Hobby shops want a ready-to-fly foam plane for pilots who fly by the picture from an on-board camera. They fly from rough grass, alone, and often travel by car. The plane must be launched by hand, land on its belly and give the camera a clear view ahead. It is steered about all three axes. Owners change the battery at the field without tools, and reach the flight controller without cutting anything open. They fly with or without a camera, and it must balance either way with no added weights.

The shops sell at the lower end of the middle price range, so cost matters a good deal. We are foam moulders. Our foam weighs 150 g/l and our moulds fill no wall under 3 mm. A small crew assembles by hand.

| Target or limit | Value |
|---|---|
| Yearly volume | 4,000 |
| Span | 1100 mm |
| Longest piece when packed | 900 mm |
| Flying mass with battery, without camera | 850 g at most |
| Camera with transmitter | up to 150 g |
| Battery, owner's standard | 11.1 V, 255 g, 105 × 34 × 35 mm |
| Peak drive power | 220 W |
| Pull-out load, with camera | 5 g |
| Airspeed to withstand and steer at | 25 m/s |
| Flight controller | 36 × 36 mm, M3 holes on a 30.5 mm square |
| Optional landing gear, sold separately | plugs in by its 2 mm wire |

---

**What the flying asks for**

I size the structure for more than the mass limit. With foam of 150 g/l I estimate 970 g, plus 150 g of camera: 1.12 kg, or 11 N.

- Pull-out: 5 × 11 N = 55 N of lift, 27.5 N a wing.
- Launch: the wing is about 1.1 × 0.134 m = 0.147 m². At a lift coefficient of 1.1 it flies from √(2 × 11 / (1.225 × 0.147 × 1.1)) = 10.5 m/s, a firm throw with power right after it. The propeller follows the throwing hand, so the flight controller has an accelerometer: a gyro and barometer alone would not feel the throw. It is set to hold the motor still until it has felt the throw and the hand is clear; the delay, and the height it costs, are to be tested before the plane is sold.
- At 25 m/s the air presses with ½ × 1.225 × 25² = 383 Pa. On a 0.030 m² stabiliser at a coefficient of 0.8 that is 9 N.

**Keeping the propeller out of the picture and the grass**

| Choice | Option | Verdict |
|---|---|---|
| Propeller | In the nose | Loses: it turns in the picture, and a 165 mm propeller on the nose's centre, 38 mm up, reaches 44 mm below the belly |
| | Behind the pod, between two booms | Loses: the booms stand over 165 mm apart, on the wings, so the wings no longer come off singly |
| | Behind the pod, over one low boom | Chosen |
| Wing | One piece | Loses: 1100 mm against 900 mm packed |
| | Two panels on a loose spar | Chosen |
| Hinges | Foam thinned to about 1 mm | Loses: the moulds fill nothing under 3 mm |
| | Separate surfaces on pinned hinge points | Chosen |
| Flight controller | Screwed to a fixed floor | Loses: its nuts are out of reach under the wing |
| | On a drawer | Chosen |

The motor sits high at the pod's rear. The 165 mm propeller clears the boom by 9 mm.

**Carrying lift past the foam**

A carbon tube, 8 × 8 × 1 mm and 740 mm long, crosses the pod. Each wing's lift acts about 0.21 m outside the side frame, so the moment is 27.5 × 0.21 = 5.8 N m. The tube's section modulus is 58 mm³, which gives 100 MPa, modest for pultruded carbon, which bears over 500 MPa in bending. Plywood ribs ring the spar at both ends of its channel, so the lift does not hang on the glue of the foam cover. One M3 bolt a side keeps each panel on.

In the pod, two plywood side frames and two formers make a box. A second carbon tube, 8 × 8 × 0.5 mm, runs from the front former to the tail skid. At the rear former, the tail's 9 N acts 0.41 m away. That is 3.7 N m on 35 mm³, or about 105 MPa if the tube works alone. A carbon strip, held to the tube by two collars, stiffens the fin.

**Saving weight behind the wing**

Dense foam far aft costs twice: once in mass, and again in balance. So the wings, the fin and the upper half of the boom are hollow, and the nose keeps its thick walls.

The pack starts against the nose and can slide 63 mm aft. A camera on the shelf sits 119 mm ahead of the balance point and moves it forward by 150 × 119 / 1120 = 16 mm. Sliding the pack moves it back by 255 × 63 / 1120 = 14 mm. The balance point lies 42 mm behind the leading edge, marked by a knob under each wing.

**Steering and thrust**

Each surface has its own 9 g servo, giving 0.06 N m in steady use and 0.16 N m at stall. For the need I take the full 383 Pa over the surface, acting at half its 25 mm chord.

| Surface | Throw | Linkage | Needed | Steady torque |
|---|---|---|---|---|
| Aileron, each | ±20° | 1.44:1 | 0.03 N m | 0.09 N m |
| Elevator | ±20° | 1.6:1 | 0.04 N m | 0.10 N m |
| Rudder | ±25° | 1.85:1 | 0.01 N m | 0.11 N m |

The motor gives 0.08 N m at 15,000 rpm, or 126 W at the shaft. At 14 m/s and a lift-to-drag ratio of 8, level flight takes 11 / 8 × 14 = 19 W. A propeller of 50% efficiency delivers 63 W, which leaves enough to climb. The motor's own ball bearings carry the propeller. An aluminium bracket passes thrust to a plywood firewall, tied to the side frames by the motor deck.

**A canopy that opens by hand and stays shut in flight**

The camera rides on the canopy, so the canopy needs a firm hold. A tongue enters the nose, and a sprung bolt enters a keeper at the rear. The tongue leans like the rear seam, so the canopy slides off along one line but its nose cannot lift while the bolt is shut. The spring presses with 0.8 N/mm × 4 mm = 3.2 N. The bolt's bevel rides over the keeper, so the canopy snaps shut.

**Pieces and how they are made**

| Pieces | Material | Process and what it asks |
|---|---|---|
| Fuselage halves, wings, tail surfaces, ailerons, canopy | Foam | Moulded in nine moulds; cells open towards a parting face; hinge holes drilled afterwards in a jig |
| Spar covers | Foam sheet, 3 mm | Die-cut; one shape turned over for the left |
| Frame, ribs, plates, pads: 26 shapes | Plywood, 2 and 1.5 mm | Laser-cut, no tooling; tabs and slots align them |
| Motor bracket | Aluminium 5052-H32, 2 mm | Laser-cut, one bend, anodised |
| Latch housing, bolt | ABS, acetal | Injection-moulded |
| Latch spring | Stainless steel 304 | Coiled |
| Pushrods | Stainless spring steel 301 | Bent, thread rolled |
| Spar, boom tube, fin strip | Carbon fibre | Bought |
| Hinge points, horns, clevises | Nylon | Bought |

Motor, propeller, servos, electronics, plugs and screws are bought too.

**Leads**

The pack feeds a 40 A speed controller through an XT60 plug. The controller's regulator supplies 5 V. Aileron leads drop into notches in the side frames and plug in under the canopy. The tail servos have unbroken 800 mm leads through the boom, so no plug lies in the fin. The servos' leads to the flight controller have slack loops for the drawer.

**Assembly and service**

1. Glue up the plywood frame and push in the boom tube with its fin parts.
2. Set the frame in the left half, lay the tail leads, and glue on the right half.
3. Glue on the tailplane; bolt in the motor with its bracket.
4. Slide in the drawer from the battery bay and clamp it with its thumb screw. Fit the speed controller.
5. Push the spar through, slide on the wings, bolt and plug them in.
6. Fit the propeller and the pack, and snap on the canopy.

With the pack against the nose, the drawer slides 67 mm forward; a pack set aft for a camera blocks the thumb screw's way out, so it must be removed first. The drawer comes right out once the pack is removed.

**Check against the brief**

| Target | Verdict |
|---|---|
| 4,000 a year | The processes suit it: moulds for the foam, no tooling for the plywood. Not yet shown for one set of moulds and a small crew: mould cycles and assembly hours per plane are to be worked out |
| Span 1100 mm | Met: 1100 mm |
| Packed 900 mm | Met: fuselage 790 mm |
| Flying mass 850 g | Missed: about 970 g estimated, 14% over. To shed 120 g before release, you must mould the wings and fuselage in a foam lighter than 150 g/l; its density is to be worked out, and strength, stiffness, balance and the filling of the 3 mm trailing edges tested with it |
| Camera 150 g, balance both ways | To be tested; the two shifts nearly cancel |
| Battery | Met: 1 mm free each side, 3.5 mm above |
| Drive power 220 W | Met: 11.1 V × 20 A = 222 W |
| 5 g | To be tested; the spar has margin, but foam alone carries the wing beyond it |
| 25 m/s | Servo torque sufficient by calculation; airframe to be tested |
| Flight controller | Met: M3 on 30.5 mm; its drawer comes out by hand |
| Gear wire 2 mm | Met: 2.2 mm socket |
| Clear view, tool-free battery change | Met: the nose falls away ahead of the camera shelf and the propeller turns behind it; latch, strap and XT60 plug open by hand |
| Hand launch, belly landing | To be tested |
| Cost | Not costed: bought parts, moulds and labour are to be priced before release, against the shops' price range |

The lighter foam is not in the model yet: its wings and fuselage are still in foam of 150 g/l.

The trade-offs I accept:

- A lighter 180 g pack needs the camera, or about 60 g of trim weights in the well under it.
- A 178 mm propeller would clear the boom by only 2.7 mm.
- Closing the canopy may take 8 N, or 20 N if friction is high; this is an estimate to be tested.
- There is no fuse, because it would cut the steering along with the motor.
- All four servos are glued in.

design.py (build123d, millimetres) builds the pieces and their assembly, and ends with product, the parts list, where each made piece names the folder of its shop programs. Its other words: bodies: what moves as one, the first standing still; joins: how the copies of a body hold; joints: a tree, each at 0 in the pose drawn; after: joints that move first; holds_by: the pair that keeps a setting, or hand, or load; flexible: thin and springy; stops: copies that meet at the end of a range; loops: pins that close a linkage; springs: their two ends; cables: drawn only; order: each copy with the way it comes from, and how far; show: about six seconds of the product at work; comes_out: pulls right out; in_place: wound, tied or threaded where it sits; yearly: how many are made in a year; spec: the ratings, loads, sizes and flows of such a product; turn: leaves its place by turning; aside: pushed off its place meanwhile; drives: what moves each axis; tools: tool points with their payload; balances: it walks, flies, swims or balances. Part 1 of 3:

FILE: design.py
"""A 1100 mm pusher plane of moulded EPP foam on a plywood frame, ready to fly, without its plug-in landing gear.

x runs from the nose to the tail, the left wing points to -y, the belly lies on z = 0.
Fuselage, canopy and wings are drawn about the nose; every other piece about a datum of its own.
"""

from functools import cache
from itertools import accumulate
from math import atan, cos, degrees, dist, pi, radians, sin, tan

from build123d import *


LENGTH, HALF_SPAN = 790, 550
PLY, PAD_PLY = 2, 1.5  # the two plywood sheets
PLAY = 0.2  # of a tab in its slot, and of what slides in foam
LEAD_IN = 0.4  # the chamfer on tabs, pins and nuts
FAR = 80  # a cut across the fuselage reaches this far to each side

# ---------------------------------------------------------------- pod and boom
# Ribs: keel x, z; crown x, z; half width; place of the widest line along the rib; fullness below and above it (2 is an ellipse).
POD = [
    (0, 30, 0, 46, 7, 0.5, 2, 2),
    (3, 24, 3, 55, 13, 0.47, 2.1, 2),
    (11, 17, 11, 67, 20, 0.44, 2.3, 2),
    (26, 11, 26, 82, 28, 0.42, 2.5, 2.1),
    (51, 5, 51, 100, 35, 0.4, 2.8, 2.1),
    (86, 1, 86, 117, 40, 0.38, 2.9, 2),
    (126, 0, 126, 132, 43, 0.36, 3, 2),
    (171, 0, 171, 144, 44, 0.35, 3, 2),
    (216, 0, 226, 154, 43, 0.35, 3, 2.1),
    (256, 0, 286, 161, 42, 0.35, 3, 2.15),
    (281, 0, 336, 164, 39, 0.34, 3, 2.1),
    (298, 1, 369, 160, 36, 0.32, 2.9, 2),
    (316, 2, 385, 122, 33, 0.34, 2.8, 1.9),
    (336, 4, 375, 90, 29, 0.38, 2.7, 1.9),
    (359, 6, 378, 61, 25, 0.42, 2.6, 2),
    (389, 9, 401, 48.5, 21, 0.47, 2.5, 2.3),
    (441, 11, 441, 48.5, 17, 0.5, 2.5, 2.4),
    (521, 13, 521, 48, 16, 0.5, 2.5, 2.4),
    (601, 14, 601, 46.5, 15, 0.5, 2.5, 2.4),
    (712, 15, 712, 46, 14, 0.5, 2.5, 2.4),
    (738, 19, 738, 44, 11, 0.5, 2.3, 2.2),
    (747, 26, 747, 38, 6, 0.5, 2, 2),
]
# The bay inside. The nose keeps thick walls round the battery; aft of the wing they thin to 4 mm and less, and the boom's upper half is hollow, so that the plane balances in this foam
BAY = [
    (13, 32, 13, 49, 8, 0.48, 2, 2),
    (19, 24, 19, 60, 13, 0.44, 2.3, 2),
    (31, 18, 31, 73, 18, 0.42, 2.5, 2.1),
    (54, 12, 54, 93, 21, 0.4, 2.8, 2.1),
    (87, 8, 87, 109, 23, 0.4, 2.9, 2),
    (126, 7, 126, 125, 29, 0.37, 3, 2),
    (171, 6, 171, 139, 38.5, 0.35, 3, 2),
    (216, 5, 226, 149, 38.5, 0.35, 3, 2.1),
    (256, 5, 283, 154, 37.5, 0.35, 3, 2.2),
    (281, 4.5, 327, 149, 34.5, 0.36, 3, 2.2),
    (298, 5.5, 358, 138, 31.5, 0.35, 2.9, 2),
    (316, 6.5, 373, 111, 28.5, 0.36, 2.8, 1.9),
    (336, 8, 370, 82, 25, 0.4, 2.7, 1.9),
    (359, 10, 375, 56, 21, 0.44, 2.6, 2),
    (389, 12.5, 398, 45, 17.5, 0.47, 2.5, 2.3),
    (441, 14.5, 441, 45, 13.5, 0.5, 2.5, 2.4),
    (521, 16.5, 521, 44.5, 12.5, 0.5, 2.5, 2.4),
    (601, 17.5, 601, 43, 11.5, 0.5, 2.5, 2.4),
    (688, 18.5, 688, 42.5, 10.5, 0.5, 2.5, 2.4),
]
NOSE_HOLE_D, NOSE_HOLE_Z = 10, 38
AIR_WAY_X, AIR_WAY_W = (22, 60), 42  # from the nose hole past the battery
SKID_X, SKID = 718, [(20, 24, 9), (15, 20, 7.5), (12.5, 15, 5.5), (11.5, 8, 3)]  # under the tail: z, half length, half width
VENT_X, VENT_Z = 57, 52
VENT = [(20, 0, 3.2, 3.2), (31, 0, 3.5, 3.5), (39, -7, 11, 5)]  # a side scoop: y, shift along x, half length, half height
PEGS = [(84, 13), (245, 11), (334, 155), (650, 65), (695, 122)]  # they locate the halves
PEG_D, PEG_H, PEG_DRAFT = 7, 4, 8

# ---------------------------------------------------------------- canopy
CANOPY_TIP = (51, 102)  # x, z of its front seam on the crown
SILL_Z, SILL_X = 71, (80, 176)
SHOULDER = (194, 105)  # where the sill has risen to the wing
SILL_RADII = (12, 12, 7)
CANOPY_END, END_LEAN = (309, 111), 15  # foot of the rear seam, and its lean
SEAM = 0.3
LIP_X, LIP_Y, LIP_H = (120, 164), (30, 36), 5  # the stepped rim
FACE_H, TONGUE_DOWN, TONGUE_L, TONGUE_OUT = 37, 13, 8, 7  # the plywood face and its tongue
NOSE_STRIP = [(5, 5), (15, 18), (24, 22)]  # the tongue bears in its slot: down the seam, half width
KEEPER_PLATE, KEEPER_SLOT = [(-16.5, 11), (2.6, 5)], 13  # up the seam from the slot's top, half width; the bolt strikes its top edge at the crown
SHELF_AT, SHELF_SLOPE, SHELF_L, SHELF_W = (163, 130), 9.5, 67, 36
SHELF_NOTCH, SHELF_NOTCH_L, SHELF_NOTCH_W = -27, 13, 2.5  # for the camera's strap
ARCH_W, ARCH_H, ARCH_L = 28, 8, 24  # the opening behind the shelf
LATCH_AT, LATCH_SLOPE = (323, 164), 4
LATCH_L, LATCH_W, LATCH_DEEP, LATCH_R, LATCH_CROWN, LATCH_WALL = 26, 18, 15, 22, 0.5, 1.5
BOLT_T, BOLT_W, BOLT_RIB, BOLT_TAIL, BOLT_TRAVEL = 3, 5, 1.5, -20, 4  # a web, with a guide rib along its top and its foot
BOLT_HEEL, BOLT_NECK, BOLT_TIP, BOLT_NOSE_Z = -5.2, -2, 1.6, -4  # the bevel starts ahead of the seam
KNOB_X = (-7, -4)
BOLT_FILLET = 0.5
LATCH_FLOOR_X, LATCH_FLOOR_Z = (-LATCH_L, -6.5), -LATCH_DEEP - 0.1
SPRING_D, SPRING_WIRE, SPRING_COILS, SPRING_FREE, SPRING_FITTED = 3, 0.4, 16, 18, 14  # 3.2 N on the shut bolt
SPRING_Z, SPRING_PEG_D, SPRING_PEG_L = -7, 1.9, 8

# ---------------------------------------------------------------- wing and tail
WING_Z, WING_LE, ROOT_TE, ROOT_T = 100, 207, 346, 18  # the underside is flat
SADDLE_Y, TAPER_Y, TAPER_TE, KINK_Y, KINK_TE = 42, 80, 353.5, 375, 342
EDGE_T = 3  # of all trailing edges
WING_NOSE, STAB_NOSE = 0.22, 0.35  # height of the leading edge, as a share of the thickness
AFT_L = 36  # the last stretch of each section is straight
WING_RISE, STAB_RISE, FIN_SLOPE = 7, 3.5, 0.12  # of that stretch
# Sections: leading edge x, y, z; trailing edge x, y, z (both on the underside's line); thickness; rise of the straight stretch.
WING = [
    ((WING_LE, 5, WING_Z), (ROOT_TE, 5, WING_Z), ROOT_T, WING_RISE),
    ((WING_LE, SADDLE_Y, WING_Z), (ROOT_TE, SADDLE_Y, WING_Z), ROOT_T, WING_RISE),
    ((WING_LE, TAPER_Y, WING_Z), (TAPER_TE, TAPER_Y, WING_Z), ROOT_T, WING_RISE),
    ((WING_LE, KINK_Y, WING_Z), (KINK_TE, KINK_Y, WING_Z), 16.5, WING_RISE),
]
WING_OUTER = [  # it curves up
    WING[-1],
    ((206, 421, 102), (337, 427, 101.5), 16, WING_RISE),
    ((203, 467, 108), (329, 479, 105.5), 15.5, WING_RISE),
    ((200, 513, 114), (319, 531, 110), 14.5, 6.5),
]
WING_TIP = [
    WING_OUTER[-1],
    ((200, 522, 115), (317, 540, 110.5), 13, 5.5),
    ((204, 529, 116), (315, 546, 111), 9.5, 3.5),
    ((213, 533, 117), (312, HALF_SPAN, 111), 4.5, 0.8),
]
STAB_Z, STAB_TILT = 183, 4  # height of its trailing edge; it is rigged nose down, and trims at 14 m/s with the elevator neutral
STAB = [((-114, 0, 0), (0, 0, 0), 9, STAB_RISE), ((-80, 145, 0), (0, 149, 0), 7.5, STAB_RISE)]  # from its trailing edge
STAB_TIP = [
    STAB[-1],
    ((-78, 150, 0), (0, 154, 0), 7, 3),
    ((-74, 153, 0), (0, 158, 0), 5.7, 2),
    ((-67, 155, 0), (0, 160, 0), 4, 0.8),
]
FLAP_CHORD = 25  # of ailerons, elevator and rudder
AILERON_Y, RUDDER_Z = (136, 366), (55, 134)
RUDDER_X, RAKE = 720, 16  # foot of the rudder's hinge, and its lean
END_SLOT, HINGE_GAP = 1.5, 0.6
AILERON_THROW, ELEVATOR_THROW, RUDDER_THROW, GROOVE_SPARE = 20, 20, 25, 4
HINGE_D, HINGE_LEG, HINGE_DOWN = 2, 14, 2  # the foam fills no 1 mm hinge, so the surfaces are mouldings of their own on pinned hinge points, let in under the skin
HINGE_HOLE, HINGE_HOLE_L, HINGE_FORK, HINGE_PIN = 2.1, 14.5, 0.8, 0.6
AILERON_HINGES, ELEVATOR_HINGES, RUDDER_HINGES = ((-100, -30, 30, 100), 13), ((-130, -45, 0, 45, 130), 5.5), ((-32, 0, 32), 10)  # places along the hinge, and the dip of the leg into the surface
# z, leading edge, half thickness, slope; the lowest rows flare into the boom
FIN = [(34, 568, 13, 0.27), (43, 588, 12, 0.21), (49, 603, 11, 0.14), (56, 613, 10.5, FIN_SLOPE), (66, 620, 10.5, FIN_SLOPE), (100, 642, 9.5, FIN_SLOPE), (146, 671, 8.5, FIN_SLOPE)]
CAP = [(144, 667, 774, 9.5, 0.15), (147, 666, 777, 11, 0.18), (186, 692, 785, 11, 0.2)]  # z, leading edge, trailing edge, half thickness, slope
CAP_RELIEF = [(-30, 0), (0, -15)]  # room for the elevator, from the stabiliser's trailing edge
BLISTER = [(5, 25, 18), (11, 20, 14), (13.5, 16, 10), (14.3, 10, 5)]  # over the rudder servo's bottom: y, half length, half height

# ---------------------------------------------------------------- skeleton
SPAR, SPAR_WALL, SPAR_L, SPAR_X, SPAR_Z = 8, 1, 740, 240, 107
END_RIB = [(226, 111.5), (236, 113), (256, 113), (270, 112)]  # x, top; it rings the spar at the cover's end, and hands it the outer wing's lift
COVER_X, COVER_END, COVER_T, COVER_RADIUS, LEDGE = (231, 306), 365, 3, 1.5, 3  # the spar channel's cover is widened over a lightening cell
CELL_FRONT, CELL_ROOF, CELL_RIBS_Y, CELL_RIB = 248, 3.5, (135, 305), 4
LEAD_GROOVE_X, LEAD_GROOVE_Z, LEAD_GROOVE_W, LEAD_GROOVE_H = 261, 106, 9, 4  # it passes the servo's plug
BALANCE_X, BALANCE_Y, BALANCE_R, BALANCE_BOSS = WING_LE + 42, 70, 3, 8  # the knob under the wing
TUBE, TUBE_WALL, TUBE_X, TUBE_Z = 8, 0.5, (199, 704), 25  # through both formers to the skid; it ends ahead of the step between the halves, so that its groove is open in both
BED_X, BED_Z = 385, TUBE_Z + TUBE / 2 + 3  # from here aft the boom is solid round the tube; the leads lie above
DUCT_W, DUCT_T, DUCT_L = 10, 6, 16  # from a tail servo into the fin's cell; it passes the servo's plug
STRIP_W, STRIP_T, STRIP_L, STRIP_AHEAD, STRIP_FOOT = 8, 1, 155.5, 18.5, -32  # the fin's stiffener stands across the fin, from the boom tube into the fin plate
FIN_COLLAR = [(-7.5, 4.5), (-4.5, 7.5), (6, 7.5), (20, STRIP_W / 2), (36, STRIP_W / 2)]  # up the fin from the tube, half width
FIN_CELL, FIN_CELL_AHEAD, FIN_CELL_EDGE = [(36, 607, 7), (66, 626, 7), (143, 675, 5)], 24, 3  # a lightening cell: z, front, half width
COLLAR = 4  # of foam round what sits in a cell
FRAME_Y, FRAME_X, FRAME_Z = 21, (130, 300), 20  # inner face, ends and foot of the side frames
FRAME_OUT, ROOT_Y = FRAME_Y + PLY, FRAME_Y + 2 * PLY
FLOOR_Z, FLOOR_FRONT, FLOOR_TABS, FLOOR_END_TAB = 24, 25, [(158, 12), (184, 12)], (13, 8)  # tabs: place and length
FORMER_X, FORMER_TOP, FORMER_TABS = (199, 294), (52, 96), ([(40, 14)], [(40, 14), (80, 14)])
FORMER_LOBE = (18, 8)  # under the boom tube
FLOOR_PLAN = [(FLOOR_FRONT, 17), (51, 17), (63, FRAME_Y), (FORMER_X[0], FRAME_Y)]  # x, half width
GEAR_X, GEAR_SLOT, GEAR_W, GEAR_TAB = 142, 2.2, 40, 10  # the socket for the landing gear's 2 mm wire
DRAWER_Z, DRAWER_L, DRAWER_W, DRAWER_TAB = 60, 80, 41.6, (9, 8)
RAIL_X, RAIL_L, RAIL_IN, RAIL_TABS, RAIL_PLAY = 238, 70, 2.5, [(-28, 10), (15, 10)], 0.3
STOP_W, STOP_Z, LOCK_Z = 32, (38, 77), 44  # the drawer's front, and the thumb screw that clamps it to the front former
BELLY_RIBS = [(10, 100, FLOOR_Z), (120, 138, FLOOR_Z), (237, 253, 18)]  # from x, to x, top: they take the pegs and carry the battery floor
WALL_RIBS = [(132, 140, 40), (201, 209, WING_Z), (274, 292, 70)]  # the side frames are glued to them
LUG_X, LUG_Z, LUG_W, LUG_Y, WING_BOLT_Y = 221, 101.5, 16, (7, 62), 13
KEY_X, KEY_L, KEY_TAB, KEY_DEEP = -75, 28, 20, 9  # it locates the stabiliser on the fin
FIN_PLATE = [(-95, 3), (-91, 6.5), (-51, 6.5), (-48, 4)]  # x from the stabiliser's trailing edge, half width
STAB_PLATE = [(-93, 6), (-84, 26), (-62, 26), (-53, 6)]
BOLT_HOLE, NUT_HOLE, NUT_D, NUT_FLANGE_D, NUT_FLANGE_T, BOLT_L = 3.4, 4.2, 4.28, 9, 1, 6  # M3 bolts in blind nuts
NUT_BARREL, NUT_PAD_D, WASHER_T = 3.8, 10.5, 0.5

# ---------------------------------------------------------------- drive; x along the thrust line from the motor's foot
MOTOR_AT, THRUST_TILT = (374, 138), 5
COWL = [(-50, 21), (-22, 24.5), (0, 25), (6, 24.5), (9, 22.5)]  # x, radius
TUNNEL_R, TUNNEL_X = 17.5, -32
MOTOR_D, MOTOR_L, MOTOR_FOOT, SHAFT_D, SHAFT_L = 28, 18, 4, 5, 14.5
MOTOR_HOLES = [(8, 45), (9.5, 135), (8, 225), (9.5, 315)]  # radius, angle: M3 on the standard 16 x 19 cross
PHASE_R, PHASE_PITCH = 14.3, 2.3  # where the three leads leave the motor
BRACKET_T, BRACKET_R, BRACKET_W, BRACKET_L, BRACKET_TOP, BRACKET_DROP = 2, 2, 14, 20, 14.6, 17.5
FIREWALL_R, FIREWALL_BORE, FIREWALL_VENT = 22, 25.4, 18  # the bore passes the heads of the motor's screws
BRACKET_BOLT_Y, BRACKET_EAR = 17, 7.4  # two screws beside the motor hold the bracket to the firewall
DECK_PLAN = [(-106, FRAME_Y), (-82, FRAME_Y), (-76, 15), (-20, 15), (-BRACKET_T - PLY, 9)]  # x, half width
DECK_TAB, DECK_END_TAB, DECK_LEDGE = (-97, 14), 6, -28
PROP_D, PROP_PITCH, PROP_HUB_D, PROP_HUB_T, PROP_ANGLE = 165, 102, 13, 7, 52
BLADE = [(3.5, 8, 4), (13, 11, 3.4), (24, 16, 2.4), (38, 17, 1.9), (54, 14, 1.5), (70, 9.5, 1.2), (79, 6, 1), (PROP_D / 2, 2.5, 0.8)]  # radius, chord, thickness

# ---------------------------------------------------------------- servos and linkages
SERVO_X, SERVO_W, SERVO_Z, SERVO_LUGS, SERVO_LUG_T, SERVO_BOSS = (-17.5, 5.5), 12, (-16, 6), (-22, 10), 2, 9.5  # a 9 g case, from its shaft and the lugs' underside
SERVO_SUNK = 11  # into the wing
ARM_R, ARM_Z, ARM_T = 10, 12.25, 1.5
ROD_D, ROD_BEND_R, ROD_STEP, ROD_TAIL, ROD_L, ROD_THREAD, ROD_PITCH = 1.2, 2.4, 5.4, 5, 34, 10, 0.25
ROD_Z = ARM_Z + ROD_STEP / 2
LINK_L = 46  # from the arm's hole to the horn's
HORN_T, HORN_HOLES, HORN_HOLE_D, HORN_NOSE = 2, (9.5, 13.5, 17.5), 1.6, 2.4
HORN_FOOT_X, HORN_FOOT_W, HORN_FOOT_T = (4, 14), 14, 1  # sunk in the surface, under the pad
PAD_X, PAD_L = (4, 22), 28
CLEVIS_D, CLEVIS_W, CLEVIS_L, CLEVIS_SLOT, CLEVIS_FORK, CLEVIS_BORE = 4, 5, 19, 2.6, 8, 10
CLEVIS_BARREL, CLEVIS_SLEEVE, PIN_D = 3, (-8, -5), 1.5
ELEVATOR_HORN_Y = -24

# ---------------------------------------------------------------- electrics
BATTERY, BATTERY_X, STRAP_X, STRAP_W, STRAP_T = (105, 34, 35), FLOOR_FRONT, 110, 16, 1  # against the nose; it is set up to 63 aft, to balance a camera
BATTERY_PAD, BATTERY_PAD_X = (80, 20, 1), 70  # it grips only while the strap is tight
BATTERY_SIDE, BATTERY_HEAD = 1, 3.5  # room beside and over the pack in the nose
FINGER_X, FINGER_Y, FINGER_Z = (82, 135), 32, 42  # room to take the pack by its sides
WELL_X, WELL_W, WELL_Z = (34, 68), 24, 14  # under the pack: an empty well for the 60 g of trim weights that a 180 g pack wants
BATTERY_Z = FLOOR_Z + PLY + BATTERY_PAD[2]
TIE_Y, TIE_W = 6, 2.5
SOCKET, SOCKET_X, SOCKET_Z, SOCKET_DEEP, NOTCH_W = (10, 4, 18), 250.5, 103, 9, 6  # on each side frame, for the wing's lead, which drops into a notch beside it
CORE, PHASE_WIRE, POWER_WIRE = 1, 2, 3  # 26 AWG, 18 AWG and 14 AWG silicone leads
ESC, ESC_X, ESC_Z, ESC_ROOM_X = (68, 24, 9), 110, 36, (95, 186)  # on the right side frame, in the air from the scoop, and forward for the balance
PHASE_SOCKET, PHASE_SOCKET_X, BULLET_D, BULLET_L, BULLET_PITCH = (12, 21, 6), -102, 3.5, 12, 7  # on the motor deck, under the canopy
XT60, XT60_X, XT60_Y, XT60_PITCH = (16, 16, 8), 192, -4, 7.2
FC_X, FC, FC_T, FC_HOLES, SPACER_H, BOARD_SCREW_L = 219.5, 36, 1.6, 30.5, 5, 14  # M3 on the standard 30.5 mm square
HEADER_X, HEADER_H, PIN_PITCH, CHANNELS, PLUG_H = 10, 2.5, 2.54, 6, 14
CONTACT_PRESS = 0.02  # a side, on the spring contacts of all plugs
RECEIVER, RECEIVER_X = (30, 19, 7), 262


# ================================================================ datums
def sloped(x, z, angle):
    """A datum on the centre plane, whose x rises aft by the angle."""
    return Plane((x, 0, z), x_dir=(cos(radians(angle)), 0, sin(radians(angle))), z_dir=(-sin(radians(angle)), 0, cos(radians(angle))))


def level(z, x=0, y=0):
    return Plane((x, y, z))


def across(x):
    """A plate across the fuselage from x aft: its own x is y, its own y is z."""
    return Plane.YZ.offset(x)


def beside(y):
    """A plate along the fuselage from y to the left: its own x is x, its own y is z."""
    return Plane.XZ.offset(-y)


def at(plane, x=0, y=0, z=0):
    return plane.from_local_coords((x, y, z))


def side_view(plane):
    """The same datum as a drawing plane: its own x is the datum's x, its own y the datum's z."""
    return Plane(plane.origin, plane.x_dir, -plane.y_dir)


THRUST = sloped(*MOTOR_AT, THRUST_TILT)
MOTOR = Plane(THRUST.origin, x_dir=(0, 1, 0), z_dir=THRUST.x_dir)
DECK = THRUST.offset(-BRACKET_DROP - PLY)
SHELF = sloped(*SHELF_AT, SHELF_SLOPE)
LATCH = sloped(*LATCH_AT, LATCH_SLOPE)
FRONT_SEAM = sloped(*CANOPY_TIP, degrees(atan((SILL_Z - CANOPY_TIP[1]) / (SILL_X[0] - CANOPY_TIP[0]))))  # x runs down the seam
REAR_SEAM = sloped(*CANOPY_END, 90 - END_LEAN)  # x runs up the seam
KEEPER = Plane(at(REAR_SEAM, REAR_SEAM.to_local_coords(at(LATCH, PLY / 2, 0, BOLT_NOSE_Z + PLAY)).X, 0, -PLY), REAR_SEAM.x_dir, REAR_SEAM.z_dir)
TONGUE = Plane(at(FRONT_SEAM, TONGUE_DOWN, PLY / 2), FRONT_SEAM.x_dir, -FRONT_SEAM.y_dir)
POST = sloped(RUDDER_X, RUDDER_Z[0], -RAKE)  # z runs up the rudder's hinge
TAIL = sloped(LENGTH, STAB_Z, STAB_TILT)  # the stabiliser's underside

# The surfaces' datums lie on the hinge line, on the face that carries the horn: x aft, y along the hinge, z out of that face.
SWEEP = atan((TAPER_TE - KINK_TE) / (KINK_Y - TAPER_Y))
AILERON_L, AILERON_MID = AILERON_Y[1] - AILERON_Y[0], sum(AILERON_Y) / 2
AILERON_X = TAPER_TE - (AILERON_MID - TAPER_Y) * tan(SWEEP) - FLAP_CHORD / cos(SWEEP)
AILERON_SLOPE, ELEVATOR_SLOPE = WING_RISE / AFT_L / cos(SWEEP), STAB_RISE / AFT_L
AILERON = {side: Plane((AILERON_X, side * AILERON_MID, WING_Z), x_dir=(cos(SWEEP), side * sin(SWEEP), 0), z_dir=(0, 0, -1)) for side in (-1, 1)}
ELEVATOR_FACE = Plane((-FLAP_CHORD, 0, 0), x_dir=(1, 0, 0), z_dir=(0, 0, -1))  # from the stabiliser's trailing edge
ELEVATOR = Plane(TAIL.location * ELEVATOR_FACE.location)
ELEVATOR_HORN = Plane(at(ELEVATOR, y=-ELEVATOR_HORN_Y), ELEVATOR.x_dir, ELEVATOR.z_dir)
RUDDER_SLOPE = FIN_SLOPE / cos(radians(RAKE))
RUDDER_HALF = EDGE_T / 2 + FLAP_CHORD * RUDDER_SLOPE
RUDDER_L, RUDDER_HORN_UP = (RUDDER_Z[1] - RUDDER_Z[0]) / cos(radians(RAKE)), 25
RUDDER_HORN = Plane(at(POST, 0, RUDDER_HALF, RUDDER_HORN_UP), POST.x_dir - POST.y_dir * RUDDER_SLOPE, POST.y_dir + POST.x_dir * RUDDER_SLOPE)
RUDDER_FACE = Plane(RUDDER_HORN.origin - POST.origin, RUDDER_HORN.x_dir, RUDDER_HORN.z_dir)  # the same, from the foot of the hinge


def hinge_datum(flap, slope):
    """On the hinge axis of an aileron or the elevator: x aft, z up."""
    return Plane(at(flap, z=HINGE_DOWN - EDGE_T - FLAP_CHORD * slope), flap.x_dir, -flap.z_dir)


def hinge_points(axis, places, dip):
    """The datums of the fixed legs, and those of the moving legs."""
    dipped = axis.x_dir * cos(radians(dip)) - axis.z_dir * sin(radians(dip))
    return [[Plane(at(axis, y=y), aft, aft.cross(axis.y_dir)) for y in places] for aft in (axis.x_dir, dipped)]


RUDDER_AXIS = Plane(at(POST, 0, RUDDER_HALF - HINGE_DOWN, RUDDER_L / 2), POST.x_dir, POST.y_dir)
# The three axes as the surfaces are drawn, each about its own datum
AILERON_HINGE, ELEVATOR_HINGE = hinge_datum(Plane.XY, AILERON_SLOPE), hinge_datum(ELEVATOR_FACE, ELEVATOR_SLOPE)
RUDDER_HINGE = Plane(RUDDER_AXIS.origin - POST.origin, RUDDER_AXIS.x_dir, RUDDER_AXIS.z_dir)


class Linkage:
    """A servo, its arm, the pushrod and the clevis, laid out forward from one hole of the horn."""

    def __init__(self, face, hole, hinge, points, aft, shaft, arm, drop=0):
        self.pad, self.horn, self.hinge = face, face.offset(-HORN_FOOT_T), hinge
        self.forks, self.tongues = hinge_points(hinge, *points)
        self.pin = at(self.horn, z=HORN_HOLES[hole])
        self.tip = self.pin - aft * LINK_L - arm * drop
        self.servo = Plane(self.tip - arm * ARM_R - shaft * ROD_Z, aft, shaft)
        self.arm = Plane(self.servo.origin, arm, shaft)
        self.eye = at(self.arm, ARM_R, 0, ARM_Z)
        self.rod = Plane(self.eye, self.pin - self.tip, shaft)
        self.clevis = Plane(self.pin, self.pin - self.tip, face.y_dir)


UP = Vector(0, 0, 1)
AILERON_DROP = HORN_HOLES[0] - HORN_FOOT_T - (ARM_R + SERVO_W / 2 - SERVO_SUNK)
LINKS = {
    "left aileron": Linkage(AILERON[-1], 0, hinge_datum(AILERON[-1], AILERON_SLOPE), AILERON_HINGES, AILERON[-1].x_dir, AILERON[-1].y_dir, -UP, AILERON_DROP),
    "right aileron": Linkage(AILERON[1], 0, hinge_datum(AILERON[1], AILERON_SLOPE), AILERON_HINGES, AILERON[1].x_dir, -AILERON[1].y_dir, -UP, AILERON_DROP),
    "elevator": Linkage(ELEVATOR_HORN, 1, hinge_datum(ELEVATOR, ELEVATOR_SLOPE), ELEVATOR_HINGES, ELEVATOR.x_dir, ELEVATOR.y_dir, TAIL.z_dir),
    "rudder": Linkage(RUDDER_HORN, 2, RUDDER_AXIS, RUDDER_HINGES, POST.x_dir, POST.y_dir, POST.z_dir),
}


# ================================================================ plain bodies
def prism(plane, corners, start, end):
    """A polygon on the plane, extruded between two heights over it."""
    with BuildPart() as body:
        with BuildSketch(plane.offset(start)):
            with BuildLine():
                Polyline(*corners, close=True)
            make_face()
        extrude(amount=end - start, dir=plane.z_dir)
    return body.part


def block(x, y, z, plane=Plane.XY):
    return prism(plane, [(x[0], y[0]), (x[1], y[0]), (x[1], y[1]), (x[0], y[1])], *z)


def drum(plane, x, y, diameter, start, end, draft=0):
    with BuildPart() as body:
        with BuildSketch(plane.offset(start)):
            with Locations((x, y)):
                Circle(diameter / 2)
        extrude(amount=end - start, taper=draft)
    return body.part


def oblong(plane, length, width, start, end):
    with BuildPart() as body:
        with BuildSketch(plane.offset(start)):
            SlotOverall(length, width)
        extrude(amount=end - start)
    return body.part


def about(middle, size):
    return middle - size / 2, middle + size / 2


def both_sides(half):
    """The outline whose one side is these (x, half width)."""
    return [(x, -y) for x, y in half] + half[::-1]


def flat(point):
    return point.X, point.Z


def joined(parts):
    with BuildPart() as whole:
        for part in parts:
            add(part)
    return whole.part


def mirrored(part):
    with BuildPart() as other:
        add(part)
        mirror(about=Plane.XZ, mode=Mode.REPLACE)
    return other.part


def less(part, cuts):
    with BuildPart() as rest:
        add(part)
        for cut in cuts:
            add(cut, mode=Mode.SUBTRACT)
    return rest.part


# ================================================================ the skin
def rib(keel_x, keel_z, crown_x, crown_z, half, widest, below, above, points=12):
    """One closed section of the pod."""
    keel, crown = Vector(keel_x, 0, keel_z), Vector(crown_x, 0, crown_z)
    ring = []
    for k in range(2 * points):
        turn = pi * k / points
        power, reach = (above, 1 - widest) if k < points else (below, widest)
        out = (abs(cos(turn)) ** power + abs(sin(turn)) ** power) ** (-1 / power)
        ring.append(keel + (crown - keel) * (widest + reach * out * sin(turn)) + Vector(0, half * out * cos(turn), 0))
    return Wire([Edge.make_spline(ring, periodic=True, parameters=list(range(2 * points + 1)))])


def even(rows, count):
    """Rows at even steps, on curves that pass through the given ones and never overshoot them."""
    steps = [dist(a, b) ** 0.7 for a, b in zip(rows, rows[1:])]
    rates = [[(v - u) / h for u, v in zip(a, b)] for a, b, h in zip(rows, rows[1:], steps)]
    slopes = [rates[0], *([2 * p * q / (p + q) if p * q > 0 else 0 for p, q in zip(a, b)] for a, b in zip(rates, rates[1:])), rates[-1]]
    starts, out = [0, *accumulate(steps)], []
    for i in range(count):
        run = starts[-1] * i / (count - 1)
        k = max(j for j in range(len(steps)) if starts[j] <= run)
        t, h = (run - starts[k]) / steps[k], steps[k]
        out.append([(1 + 2 * t) * (1 - t) ** 2 * a + t * (1 - t) ** 2 * h * p + t * t * (3 - 2 * t) * b + t * t * (t - 1) * h * q for a, b, p, q in zip(rows[k], rows[k + 1], slopes[k], slopes[k + 1])])
    return out


@cache
def pod_skin():
    return Solid.make_loft([rib(*row) for row in even(POD, 44)])


@cache
def bay():
    return Solid.make_loft([rib(*row) for row in even(BAY, 44)])


def outline(curves):
    return Wire([Edge.make_bezier(*curve) if len(curve) > 2 else Edge.make_line(*curve) for curve in curves])


def aerofoil(lead, trail, thick, rise, nose):
    """A flat-bottomed section between two points."""
    lead, trail = Vector(lead), Vector(trail)
    chord, high = (trail - lead).length, max(nose * thick, EDGE_T / 2)
    straight, knee, ease = chord - AFT_L, EDGE_T + rise, 0.35 * (0.7 * chord - AFT_L)
    curves = [
        [(0, high), (0, (high + thick) / 2), (0.12 * chord, thick), (0.3 * chord, thick)],
        [(0.3 * chord, thick), (0.3 * chord + ease, thick), (straight - ease, knee + ease * rise / AFT_L), (straight, knee)],
        [(straight, knee), (chord, EDGE_T)],
        [(chord, EDGE_T), (chord, 0)],
        [(chord, 0), (0.15 * chord, 0)],
        [(0.15 * chord, 0), (0.04 * chord, 0), (0, 0.3 * high), (0, high)],
    ]
    return outline([[lead + (trail - lead) * (u / chord) + UP * v for u, v in curve] for curve in curves])


def fin_section(z, lead, trail, half, slope):
    chord, knee = trail - lead, EDGE_T / 2 + AFT_L * slope
    crest, straight = lead + 0.32 * chord, trail - AFT_L
    ease = 0.35 * (straight - crest)
    nose = [(crest, half), (lead + 0.1 * chord, half), (lead - 0.082 * chord, half)]
    flank = [(crest, half), (crest + ease, half), (straight - ease, knee + ease * slope), (straight, knee)]
    aft = [(straight, knee), (trail, EDGE_T / 2)]
    back = lambda curve: [(x, -y) for x, y in curve[::-1]]
    curves = [flank, aft, [aft[1], back(aft)[0]], back(aft), back(flank), back(nose[::-1]) + nose[::-1]]
    return outline([[Vector(x, y, z) for x, y in curve] for curve in curves])


def panel(nose, rows, *curved):
    """A straight-tapered panel, and the curved stretches that end it."""
    with BuildPart() as body:
        add(Solid.make_loft([aerofoil(*row, nose) for row in rows], ruled=True))
        for stretch in curved:
            add(Solid.make_loft([aerofoil(*row, nose) for row in stretch]))
    return body.part


@cache
def wing_skin():
    return panel(WING_NOSE, WING, WING_OUTER, WING_TIP)


@cache
def stab_skin():
    with BuildPart() as body:
        add(panel(STAB_NOSE, STAB, STAB_TIP))
        mirror(about=Plane.XZ)
    return body.part


@cache
def root_section():
    """The wing's root, drawn on the side view."""
    return Plane.XZ.to_local_coords(Face(aerofoil((WING_LE, 0, WING_Z), (ROOT_TE, 0, WING_Z), ROOT_T, WING_RISE, WING_NOSE)))


def fin_edge(z):
    return RUDDER_X + FLAP_CHORD / cos(radians(RAKE)) + (z - RUDDER_Z[0]) * tan(radians(RAKE))


@cache
def half_skin():
    """The left half of pod, boom, motor cowl, fin and fin cap."""
    with BuildPart() as cowl:
        with BuildSketch(Plane(THRUST.origin, THRUST.x_dir, THRUST.z_dir)):
            with BuildLine():
                Spline(*COWL, tangents=[(1, 0.1), (0.2, -1)], tangent_scalars=[1, 1])
                Polyline(COWL[-1], (COWL[-1][0], 0), (COWL[0][0], 0), COWL[0])
            make_face()
        revolve(axis=Axis(THRUST.origin, THRUST.x_dir))
    with BuildPart() as body:
        add(pod_skin())
        add(cowl.part)
        add(Solid.make_loft([fin_section(z, lead, fin_edge(z), half, slope) for z, lead, half, slope in even(FIN, 16)]))
        add(Solid.make_loft([fin_section(*row) for row in CAP], ruled=True))
        add(Solid.make_loft([Wire.make_ellipse(long, wide, level(z, SKID_X)) for z, long, wide in SKID]))
        split(bisect_by=Plane.XZ, keep=Keep.TOP)
    return body.part


# ================================================================ foam mouldings
def canopy_outline(seam=0):
    return [flat(at(FRONT_SEAM, -25)), (SILL_X[0], SILL_Z), (SILL_X[1], SILL_Z), SHOULDER, flat(at(REAR_SEAM, -6, 0, seam)), flat(at(REAR_SEAM, 75, 0, seam))]


def hatch(seam, wing):
    """The canopy's side outline through the whole pod, with the wing's root added or taken away."""
    with BuildPart() as body:
        with BuildSketch(Plane.XZ) as side:
            with BuildLine():
                Polyline(*canopy_outline(seam), close=True)
            make_face()
            for corner, radius in zip(canopy_outline()[1:4], SILL_RADII):
                fillet(side.vertices().sort_by_distance(corner)[0], radius)
            add(root_section(), mode=wing)
        extrude(amount=FAR, both=True)
    return body.part


def scoop():
    rings = [Wire.make_ellipse(long, high, Plane((VENT_X + shift, -y, VENT_Z), x_dir=(1, 0, 0), z_dir=(0, -1, 0))) for y, shift, long, high in VENT]
    return Solid.make_loft(rings, ruled=True)


def blister():
    middle = at(LINKS["rudder"].servo, sum(SERVO_X) / 2)
    return Solid.make_loft([Wire.make_ellipse(long, high, Plane((middle.X, -y, middle.Z), x_dir=POST.x_dir, z_dir=(0, -1, 0))) for y, long, high in BLISTER], ruled=True)


def servo_seat(link, lugs):
    """The pocket of a tail servo, open along its shaft; with lugs, the recess for them too."""
    seat = [block(SERVO_X, about(0, SERVO_W), (SERVO_Z[0], 20), link.servo)]
    return seat + [block(SERVO_LUGS, about(0, SERVO_W), (0, 20), link.servo)] * lugs


def pegs(way):
    return [drum(Plane((x, 0, z), z_dir=(0, way, 0)), 0, 0, PEG_D, 0, PEG_H, PEG_DRAFT) for x, z in PEGS]


@cache
def half_hull():
    """The left half with all that is cut from outside on both halves."""
    hinge = lambda z: RUDDER_X - HINGE_GAP / 2 / cos(radians(RAKE)) + (z - RUDDER_Z[0]) * tan(radians(RAKE))
    low, high = RUDDER_Z[0] - END_SLOT, RUDDER_Z[1] + END_SLOT
    rudder = prism(Plane.XZ, [(hinge(low), low), (LENGTH, low), (LENGTH, high), (hinge(high), high)], -FAR, FAR)
    relief = prism(side_view(TAIL), [(STAB[0][0][0], 0), *CAP_RELIEF, (0, 20), (STAB[0][0][0], 20)], -FAR, FAR)
    return less(half_skin(), [hatch(0, Mode.ADD), scoop(), rudder, relief])


@cache
def fuselage_hull(side):
    """Aft of the rudder's hinge all belongs to the right half, so that the thin edges are moulded whole"""
    aft = block((-HINGE_GAP / 2, FAR), (-FAR, FAR), (-FAR, 2 * FAR), POST)
    if side < 0:
        return less(joined([half_hull(), blister()]), [aft, *servo_seat(LINKS["elevator"], True)])
    return less(joined([mirrored(half_hull()), *(half_hull() & aft).solids()]), servo_seat(LINKS["rudder"], True))


@cache
def fuselage_bay():
    """The bay, with the ribs that stand in it, the boom tube's bed and the seat of the plywood frame."""
    ribs = [block((x0, x1), (-FAR, FAR), (-1, top)) for x0, x1, top in (*BELLY_RIBS, (BED_X, LENGTH, BED_Z))]
    ribs += [block((x0, x1), sorted((side * FRAME_OUT, side * FAR)), (-1, top)) for x0, x1, top in WALL_RIBS for side in (-1, 1)]
    ribs += [block((DECK_LEDGE, MOTOR_L), (-FAR, FAR), (-COLLAR, PLY), DECK)]
    return joined([less(bay(), ribs), block(FRAME_X, about(0, 2 * FRAME_OUT), (FRAME_Z, WING_Z + 1))])


def lead_way(name):
    """Where a tail servo's lead leaves it, on the centre plane: x runs down from the elevator's servo, and aft from the rudder's."""
    link = LINKS[name]
    if name == "rudder":
        start, way = at(link.servo, SERVO_X[1]), link.servo.x_dir
    else:
        start, way = at(link.servo, sum(SERVO_X) / 2 - 3) - link.arm.x_dir * SERVO_W / 2, -link.arm.x_dir
    return Plane((start.X, 0, start.Z), way, (0, 1, 0))


def collar_datum(shift):
    """Across the fin, this far aft of the stiffener's middle, on the boom tube's axis: x up the fin, z aft."""
    x = shift - STRIP_AHEAD
    return Plane(at(POST, x, 0, (TUBE_Z - at(POST, x).Z) / cos(radians(RAKE))), POST.z_dir, POST.x_dir)


def collar_pocket():
    """Both collars lie in it, one a little higher up the fin than the other."""
    stagger = (PLY + STRIP_T) / 2 * tan(radians(RAKE)) + PLAY / 2
    return prism(collar_datum(0), both_sides([(up + (stagger if up > 0 else -stagger), half) for up, half in FIN_COLLAR]), *about(0, 2 * PLY + STRIP_T))


def fin_cell():
    def section(z, front, half):
        back = RUDDER_X - FIN_CELL_AHEAD / cos(radians(RAKE)) + (z - RUDDER_Z[0]) * tan(radians(RAKE))
        side = [(front, FIN_CELL_EDGE / 2), (front + 16, half), (front + 34, half), (back, FIN_CELL_EDGE)]
        return Wire.make_polygon([(x, y, z) for x, y in both_sides(side)])

    collars = [block((SERVO_LUGS[0] - COLLAR, SERVO_LUGS[1]), about(0, SERVO_W + 2 * COLLAR), (-FAR, FAR), LINKS["rudder"].servo)]
    collars += [drum(Plane.XZ, x, z, PEG_D + 2 * COLLAR, -FAR, FAR) for x, z in PEGS[-2:]]
    return less(Solid.make_loft([section(*row) for row in FIN_CELL], ruled=True), collars)


def fuselage_rooms(side):
    """What is open to the centre plane"""
    controller_room = block(ESC_ROOM_X, (FRAME_Y, FRAME_OUT + ESC[2] + 1), (ESC_Z - ESC[1] / 2 - 1, SILL_Z + 1))
    nut_room = (-BRACKET_T - 2 * PLY - NUT_FLANGE_T - PLAY, -BRACKET_T - PLY)
    return [
        fuselage_bay(),
        fin_cell(),
        drum(across(-1), 0, NOSE_HOLE_Z, NOSE_HOLE_D, 0, BAY[1][0]),
        block(AIR_WAY_X, about(0, AIR_WAY_W), about(NOSE_HOLE_Z + 2, NOSE_HOLE_D)),
        block((FLOOR_FRONT, FLOOR_FRONT + 30), about(0, BATTERY[1] + 2 * BATTERY_SIDE), (FLOOR_Z, BATTERY_Z + BATTERY[2] + BATTERY_HEAD)),
        block(FINGER_X, about(0, 2 * FINGER_Y), (FINGER_Z, SILL_Z + 1)),
        block(WELL_X, about(0, WELL_W), (WELL_Z, FLOOR_Z + 1)),
        prism(level(FLOOR_Z), both_sides(FLOOR_PLAN), 0, PLY),
        block(about(GEAR_X, GEAR_SLOT + 2 * PLY), about(0, GEAR_W), (-1, FRAME_Z)),
        block((FRAME_X[1], TUBE_X[1]), about(0, TUBE), about(TUBE_Z, TUBE)),
        *[block((-1, DUCT_L), about(0, DUCT_W), about(0, DUCT_T), lead_way(name)) & block((-FAR, -FIN_CELL_AHEAD), (-FAR, FAR), (-FAR, 2 * FAR), POST) for name in ("elevator", "rudder")],
        block(about(-STRIP_AHEAD, STRIP_T), about(0, STRIP_W), (STRIP_FOOT, STRIP_FOOT + STRIP_L), POST),
        collar_pocket(),
        *servo_seat(LINKS["rudder" if side < 0 else "elevator"], False),
        prism(TAIL, both_sides(FIN_PLATE), -PLY, 1),
        block(about(KEY_X, KEY_L + 2 * PLAY), about(0, PLY + PLAY), (-KEY_DEEP - PLAY, -1), TAIL),
        drum(MOTOR, 0, 0, 2 * TUNNEL_R, TUNNEL_X, MOTOR_L),
        drum(MOTOR, 0, 0, 2 * FIREWALL_R, -BRACKET_T - PLY, -BRACKET_T),
        oblong(MOTOR, 2 * BRACKET_BOLT_Y + NUT_PAD_D + PLAY, NUT_PAD_D + PLAY, *nut_room),
        oblong(MOTOR, 2 * BRACKET_BOLT_Y + BRACKET_EAR + 3 * PLAY, BRACKET_EAR + 3 * PLAY, -BRACKET_T, MOTOR_L),
        block((DECK_PLAN[1][0], MOTOR_L), about(0, BRACKET_W + 1), (-BRACKET_DROP, 0), THRUST),
        prism(DECK, both_sides(DECK_PLAN[2:]), 0, PLY),
        prism(KEEPER, both_sides([*KEEPER_PLATE, (KEEPER_PLATE[-1][0] + 3, KEEPER_PLATE[-1][1])]), 0, PLY + 1),
        block((-KEEPER_SLOT, 0), about(0, BOLT_T + 2), (-PLY, 0), KEEPER),
        prism(FRONT_SEAM, both_sides(NOSE_STRIP), -PLY, 1),
        block((LIP_X[0] - PLAY, LIP_X[1] + PLAY + LIP_H * tan(radians(END_LEAN))), about(0, 2 * (LIP_Y[1] + PLAY)), (SILL_Z - LIP_H - PLAY, SILL_Z + 1)),
    ] + ([controller_room, *pegs(1)] if side > 0 else [])


def hinge_bores(legs, way):
    """Datums along the holes for these hinge legs, forward (-1) or aft (1); they are drilled after moulding."""
    return [Plane(leg.origin, leg.y_dir, leg.x_dir * way) for leg in legs]


def drilled(blank, bores):
    return less(blank, [drum(bore, 0, 0, HINGE_HOLE, 0, HINGE_HOLE_L) for bore in bores])


BORES = {
    "Fuselage right": hinge_bores(LINKS["rudder"].forks, -1),
    "Wing left": hinge_bores(LINKS["left aileron"].forks, -1),
    "Wing right": hinge_bores(LINKS["right aileron"].forks, -1),
    "Stabiliser": hinge_bores(hinge_points(ELEVATOR_HINGE, *ELEVATOR_HINGES)[0], -1),
    "Elevator": hinge_bores(hinge_points(ELEVATOR_HINGE, *ELEVATOR_HINGES)[1], 1),
    "Aileron": hinge_bores(hinge_points(AILERON_HINGE, *AILERON_HINGES)[1], 1),
    "Rudder": hinge_bores(hinge_points(RUDDER_HINGE, *RUDDER_HINGES)[1], 1),
}


def make_fuselage_left():
    """It carries the pegs, the elevator servo's lugs and the blister over the rudder servo."""
    with BuildPart() as half:
        add(less(fuselage_hull(-1), fuselage_rooms(-1)))
        add(pegs(1))
    return half.part


def fuselage_right_blank():
    return less(fuselage_hull(1), fuselage_rooms(1))


def make_fuselage_right():
    return drilled(fuselage_right_blank(), BORES["Fuselage right"])


@cache
def canopy_region():
    """All that lies above the canopy's rim."""
    with BuildPart() as region:
        add(hatch(SEAM, Mode.SUBTRACT))
        add(block((-30, FACE_H), about(0, 2 * FAR + 2), (-1, PLY), FRONT_SEAM), mode=Mode.SUBTRACT)
        for side in (-1, 1):
            add(block(LIP_X, sorted(side * y for y in LIP_Y), (SILL_Z - LIP_H, SILL_Z)))
    return region.part


def under_shelf(drop):
    """From that far under the camera shelf's seat upward, ahead of its step."""
    front, (x, z) = at(SHELF, -SHELF_L - 20), SHELF_AT
    return prism(Plane.XZ, [(front.X, front.Z - drop), (x, z - drop), (x, z + 30), (front.X, z + 30)], -FAR, FAR)


def latch_arch(radius):
    return drum(Plane(LATCH.origin, LATCH.y_dir, LATCH.x_dir), 0, LATCH_CROWN - LATCH_R, 2 * radius, -LATCH_L - 1, 6)


@cache
def canopy_hull():
    channel = BOLT_W + 2 * PLAY + 2 * LATCH_WALL
    notch = at(SHELF, SHELF_NOTCH)
    with BuildPart() as hull:
        add(pod_skin())
        add(canopy_region(), mode=Mode.INTERSECT)
        add(under_shelf(0), mode=Mode.SUBTRACT)
        for side in (-1, 1):
            add(block(about(notch.X, SHELF_NOTCH_L), sorted((side * (SHELF_W / 2 - SHELF_NOTCH_W), side * (SHELF_W / 2 + 1))), (notch.Z - 16, notch.Z + 5)), mode=Mode.SUBTRACT)
        add(less(block((-LATCH_L, 5), about(0, LATCH_W), (-6, 5), LATCH), [latch_arch(LATCH_R - LATCH_WALL)]), mode=Mode.SUBTRACT)
        add(block((-LATCH_L, 5), about(0, channel), (LATCH_FLOOR_Z - PAD_PLY, 5), LATCH), mode=Mode.SUBTRACT)
    return hull.part


@cache
def canopy_rooms():
    with BuildPart() as arch:
        with BuildSketch(across(SHELF_AT[0])):
            with Locations((0, SHELF_AT[1] + 0.5)):
                Ellipse(ARCH_W / 2, ARCH_H)
                Rectangle(ARCH_W, 12, align=(Align.CENTER, Align.MAX))
        extrude(amount=ARCH_L)
    lips = [block(LIP_X, sorted((side * LIP_Y[0], side * FAR)), (SILL_Z - 2 * LIP_H, SHELF_AT[1])) for side in (-1, 1)]
    under_latch = block((-LATCH_L - COLLAR, 5), about(0, LATCH_W), (LATCH_FLOOR_Z - PAD_PLY - COLLAR, 0), LATCH)
    return [less(bay(), [under_shelf(5), under_latch, *lips]), arch.part]


def make_canopy():
    return less(canopy_hull(), canopy_rooms())

@cache
def wing_hull():
    """The right wing, with the root stepped for its rib and the aileron's place cut out."""
    root = prism(level(WING_Z), [(WING_LE - 5, 0), (WING_LE - 5, ROOT_Y), (FRAME_X[1] + PLAY, ROOT_Y), (FRAME_X[1] + PLAY, FRAME_OUT), (ROOT_TE + 1, 9), (ROOT_TE + 1, 0)], -5, 30)
    aileron = block((-HINGE_GAP / 2, 2 * FLAP_CHORD), about(0, AILERON_L + 2 * END_SLOT), (-20, 5), AILERON[1])
    with BuildPart() as hull:
        add(less(wing_skin(), [root, aileron]))
        with Locations((BALANCE_X, BALANCE_Y, WING_Z)):  # the knob on which the plane is balanced
            Cone(BALANCE_R / 2, BALANCE_R, BALANCE_R / 2, align=(Align.CENTER, Align.CENTER, Align.MAX))
    return hull.part


def servo_bay():
    """Where the right aileron's servo, its lugs and its arm are open to the underside: x, y."""
    origin = LINKS["right aileron"].servo.origin
    return (origin.X + SERVO_LUGS[0] - 1, origin.X + SERVO_LUGS[1] + 1), (origin.Y - ROD_Z - 3, origin.Y - SERVO_Z[0] + 1)


def wing_cell():
    (front, back), (inner, outer), high = *servo_bay(), (WING_Z - 6, WING_Z + ROOT_T)
    solid = [block(COVER_X, about(y, CELL_RIB), high) for y in CELL_RIBS_Y]
    solid += [block((COVER_X[0], back + COLLAR), (inner - COLLAR, outer + COLLAR), high), drum(level(0), BALANCE_X, BALANCE_Y, BALANCE_BOSS + COLLAR, *high)]
    roof = panel(WING_NOSE, WING).moved(Location((0, 0, -CELL_ROOF)))
    return less(roof & block((CELL_FRONT, COVER_X[1] - LEDGE), (ROOT_Y + COLLAR, COVER_END - LEDGE), high), solid)


def end_rib_outline(foot):
    return [(END_RIB[0][0], foot), (END_RIB[-1][0], foot), *END_RIB[::-1]]


def wing_pockets():
    """Open to the underside"""
    servo, below, sunk = LINKS["right aileron"].servo, WING_Z - 5, (-SERVO_W / 2, SERVO_W)
    seat = block(COVER_X, (ROOT_Y - 1, COVER_END), (below, WING_Z + COVER_T - PLAY / 2))
    return [
        less(seat, [drum(level(below), BALANCE_X, BALANCE_Y, BALANCE_BOSS, 0, 2 * COVER_T + 5)]),
        wing_cell(),
        block(about(SPAR_X, SPAR + PLAY), (ROOT_Y - 1, SPAR_L / 2 + 0.5), (below, SPAR_Z + SPAR / 2 + PLAY / 2)),
        prism(beside(COVER_END + PLY), end_rib_outline(below), 0, PLY),
        block(about(LUG_X, LUG_W), (ROOT_Y - 1, LUG_Y[1]), (below, LUG_Z + PLY)),
        block(SERVO_X, sunk, SERVO_Z, servo),
        block(SERVO_LUGS, sunk, (0, SERVO_LUG_T), servo),
        block((-10, 8), sunk, (SERVO_Z[1], ROD_Z + 2), servo),
        block(about(LEAD_GROOVE_X, LEAD_GROOVE_W), (ROOT_Y - 1, servo.origin.Y), (below, LEAD_GROOVE_Z + LEAD_GROOVE_H / 2)),
    ]


@cache
def wing_blank():
    return less(wing_hull(), wing_pockets())


@cache
def make_wing_right():
    return drilled(wing_blank(), BORES["Wing right"])


def make_wing_left():
    return mirrored(make_wing_right())


def cover_window():
    x, y = servo_bay()
    return round(sum(x) / 2), round(sum(y) / 2), round(x[1] - x[0]) + 1, round(y[1] - y[0]) + 1


def make_spar_cover():
    """Foam sheet that closes the spar's channel and the cell; turned over, it serves the left wing"""
    corners = [(COVER_X[0], ROOT_Y), (COVER_X[1], ROOT_Y), (COVER_X[1], COVER_END), (COVER_X[0], COVER_END)]
    return plate(corners, holes=[(BALANCE_X, BALANCE_Y, BALANCE_BOSS + 1)], windows=[cover_window()], thick=COVER_T, radius=COVER_RADIUS)


def horn_recess(face):
    return block((HORN_FOOT_X[0] - PLAY / 2, HORN_FOOT_X[1] + PLAY / 2), about(0, HORN_FOOT_W + PLAY), (-HORN_FOOT_T, 1), face)


def flap_room(hinge, throw):
    """What a surface may fill behind its hinge: its nose is bevelled both ways from the axis."""
    high = FLAP_CHORD / 2
    back = HINGE_GAP / 2 + high * tan(radians(throw + GROOVE_SPARE))
    return prism(side_view(hinge), [(HINGE_GAP / 2, 0), (back, -high), (2 * FLAP_CHORD, -high), (2 * FLAP_CHORD, high), (back, high)], -200, 200)


def aileron_blank():
    with BuildPart() as aileron:
        add(prism(Plane.XZ, [(0, -EDGE_T - FLAP_CHORD * AILERON_SLOPE), (FLAP_CHORD, -EDGE_T), (FLAP_CHORD, 0), (0, 0)], *about(0, AILERON_L)))
        add(flap_room(AILERON_HINGE, AILERON_THROW), mode=Mode.INTERSECT)
        add(horn_recess(Plane.XY), mode=Mode.SUBTRACT)
    return aileron.part


def make_aileron():
    """About its datum; one piece serves both wings."""
    return drilled(aileron_blank(), BORES["Aileron"])


def stabiliser_blank():
    elevator = block((-HINGE_GAP / 2, 2 * FLAP_CHORD), about(0, 400), (-20, 5), ELEVATOR_FACE)
    return less(stab_skin(), [elevator, prism(Plane.XY, both_sides(STAB_PLATE), -1, PLY)])


def make_stabiliser():
    """Like the elevator, it is drawn level, about the middle of its trailing edge."""
    return drilled(stabiliser_blank(), BORES["Stabiliser"])


def elevator_blank():
    with BuildPart() as elevator:
        add(stab_skin())
        add(flap_room(ELEVATOR_HINGE, ELEVATOR_THROW), mode=Mode.INTERSECT)
        add(horn_recess(Plane(TAIL.location.inverse() * ELEVATOR_HORN.location)), mode=Mode.SUBTRACT)
    return elevator.part


def make_elevator():
    return drilled(elevator_blank(), BORES["Elevator"])


def rudder_blank():
    with BuildPart() as rudder:
        add(prism(sloped(0, 0, -RAKE), both_sides([(0, RUDDER_HALF), (FLAP_CHORD, EDGE_T / 2)]), -10, RUDDER_L + 10))
        add(block((-10, 80), (-10, 10), (0, RUDDER_Z[1] - RUDDER_Z[0])), mode=Mode.INTERSECT)
        add(flap_room(RUDDER_HINGE, RUDDER_THROW), mode=Mode.INTERSECT)
        add(horn_recess(RUDDER_FACE), mode=Mode.SUBTRACT)
    return rudder.part


def make_rudder():
    """About the foot of its hinge; the deeper groove opens to the left."""
    return drilled(rudder_blank(), BORES["Rudder"])


# ================================================================ plywood, each drawn flat from z = 0
def plate(corners, slots=(), holes=(), windows=(), tabs=(), thick=PLY, radius=3):
    """A laser-cut plate: its corners; tabs, slots and windows as (x, y, length, width); holes as (x, y, diameter). Slots get their play here."""
    with BuildPart() as part:
        with BuildSketch() as blank:
            with BuildLine():
                Polyline(*corners, close=True)
            body = make_face()
            for x, y, length, width in tabs:
                with Locations((x, y)):
                    Rectangle(length, width)
            if tabs:
                chamfer(blank.vertices().filter_by(lambda corner: body.distance_to(corner) > PLY / 2), LEAD_IN)
            for x, y, length, width, *turn in slots:
                with Locations((x, y)):
                    Rectangle(length + PLAY, width + PLAY, *turn, mode=Mode.SUBTRACT)
            for x, y, length, width in windows:
                with Locations((x, y)):
                    RectangleRounded(length, width, min(radius, width / 3), mode=Mode.SUBTRACT)
            for x, y, diameter in holes:
                with Locations((x, y)):
                    Circle(diameter / 2, mode=Mode.SUBTRACT)
        extrude(amount=thick, dir=(0, 0, 1))
    return part.part


RAIL_Z = (DRAWER_Z - PLY / 2, DRAWER_Z + PLY + RAIL_PLAY + PLY / 2)
TAB_Y = FRAME_Y + PLY / 2


def make_side_frame():
    """Its x and y are the plane's x and z"""
    ahead, behind = about(LEAD_GROOVE_X, NOTCH_W)
    notch = [(behind, 119), (behind, SOCKET_Z), (ahead, SOCKET_Z), (ahead, 121)]
    corners = [(FRAME_X[0], FRAME_Z), (FRAME_X[1], FRAME_Z), (FRAME_X[1], 113), (280, 116.5), *notch, (230, 121), (216, 112), (FORMER_X[0] - 3, 94), (FORMER_X[0] - 3, 58), (180, 46), (FRAME_X[0], 40)]
    slots = [(x, FLOOR_Z + PLY / 2, length, PLY) for x, length in FLOOR_TABS]
    slots += [(x + PLY / 2, z, PLY, length) for x, tabs in zip(FORMER_X, FORMER_TABS) for z, length in tabs]
    slots += [(RAIL_X + way * x, z, length, PLY) for way, z in zip((1, -1), RAIL_Z) for x, length in RAIL_TABS]
    slots += [
        (SPAR_X, SPAR_Z, SPAR + PLAY / 2, SPAR + PLAY / 2),
        (LUG_X, LUG_Z + PLAY, LUG_W + PLAY, 2 * PLY + 2 * PLAY),
        (*flat(at(DECK, DECK_TAB[0], 0, PLY / 2)), DECK_TAB[1], PLY, THRUST_TILT),
    ]
    windows = [(x, 40, 34, 22) for x in (229, 269)] + [(x, 82, 34, 20) for x in (229, 269)]
    return plate(corners, slots, windows=windows)


def former(k, slots=(), holes=(), windows=()):
    """Both ring the boom tube."""
    tabs = [(side * TAB_Y, z, PLY, length) for z, length in FORMER_TABS[k] for side in (-1, 1)] + [(0, FRAME_Z, *FORMER_LOBE)]
    return plate([(-FRAME_Y, FRAME_Z), (FRAME_Y, FRAME_Z), (FRAME_Y, FORMER_TOP[k]), (-FRAME_Y, FORMER_TOP[k])], [(0, TUBE_Z, TUBE, TUBE), *slots], holes, windows, tabs)


def make_front_former():
    return former(0, [(side * FLOOR_END_TAB[0], FLOOR_Z + PLY / 2, FLOOR_END_TAB[1], PLY) for side in (-1, 1)], [(0, LOCK_Z, NUT_HOLE)])


def make_rear_former():
    return former(1, windows=[(0, 51, 30, 26), (0, 80, 30, 22)])


def make_battery_floor():
    tabs = [(x, side * TAB_Y, length, PLY) for x, length in FLOOR_TABS for side in (-1, 1)]
    tabs += [(FORMER_X[0] + PLY / 2, side * FLOOR_END_TAB[0], PLY, FLOOR_END_TAB[1]) for side in (-1, 1)]
    slots = [(GEAR_X + side * (GEAR_SLOT + PLY) / 2, 0, PLY, GEAR_TAB) for side in (-1, 1)]
    slots += [(STRAP_X, side * FRAME_Y, STRAP_W + 2, 2 * FRAME_Y - BATTERY[1]) for side in (-1, 1)]
    return plate(both_sides(FLOOR_PLAN), slots, windows=[(172, 0, 38, 20), (sum(WELL_X) / 2, 0, WELL_X[1] - WELL_X[0], WELL_W)], tabs=tabs)


def make_gear_cheek():
    """Two of them hold the landing gear's wire between them."""
    return plate([(-GEAR_W / 2, 1), (GEAR_W / 2, 1), (GEAR_W / 2, FLOOR_Z), (-GEAR_W / 2, FLOOR_Z)], tabs=[(0, FLOOR_Z + PLY / 2, GEAR_TAB, PLY)])


def make_drawer_rail():
    return plate([(-RAIL_L / 2, -RAIL_IN), (RAIL_L / 2, -RAIL_IN), (RAIL_L / 2, 0), (-RAIL_L / 2, 0)], tabs=[(x, PLY / 2, length, PLY) for x, length in RAIL_TABS])


FC_BOLTS = [(FC_X + i * FC_HOLES / 2, j * FC_HOLES / 2) for i in (-1, 1) for j in (-1, 1)]
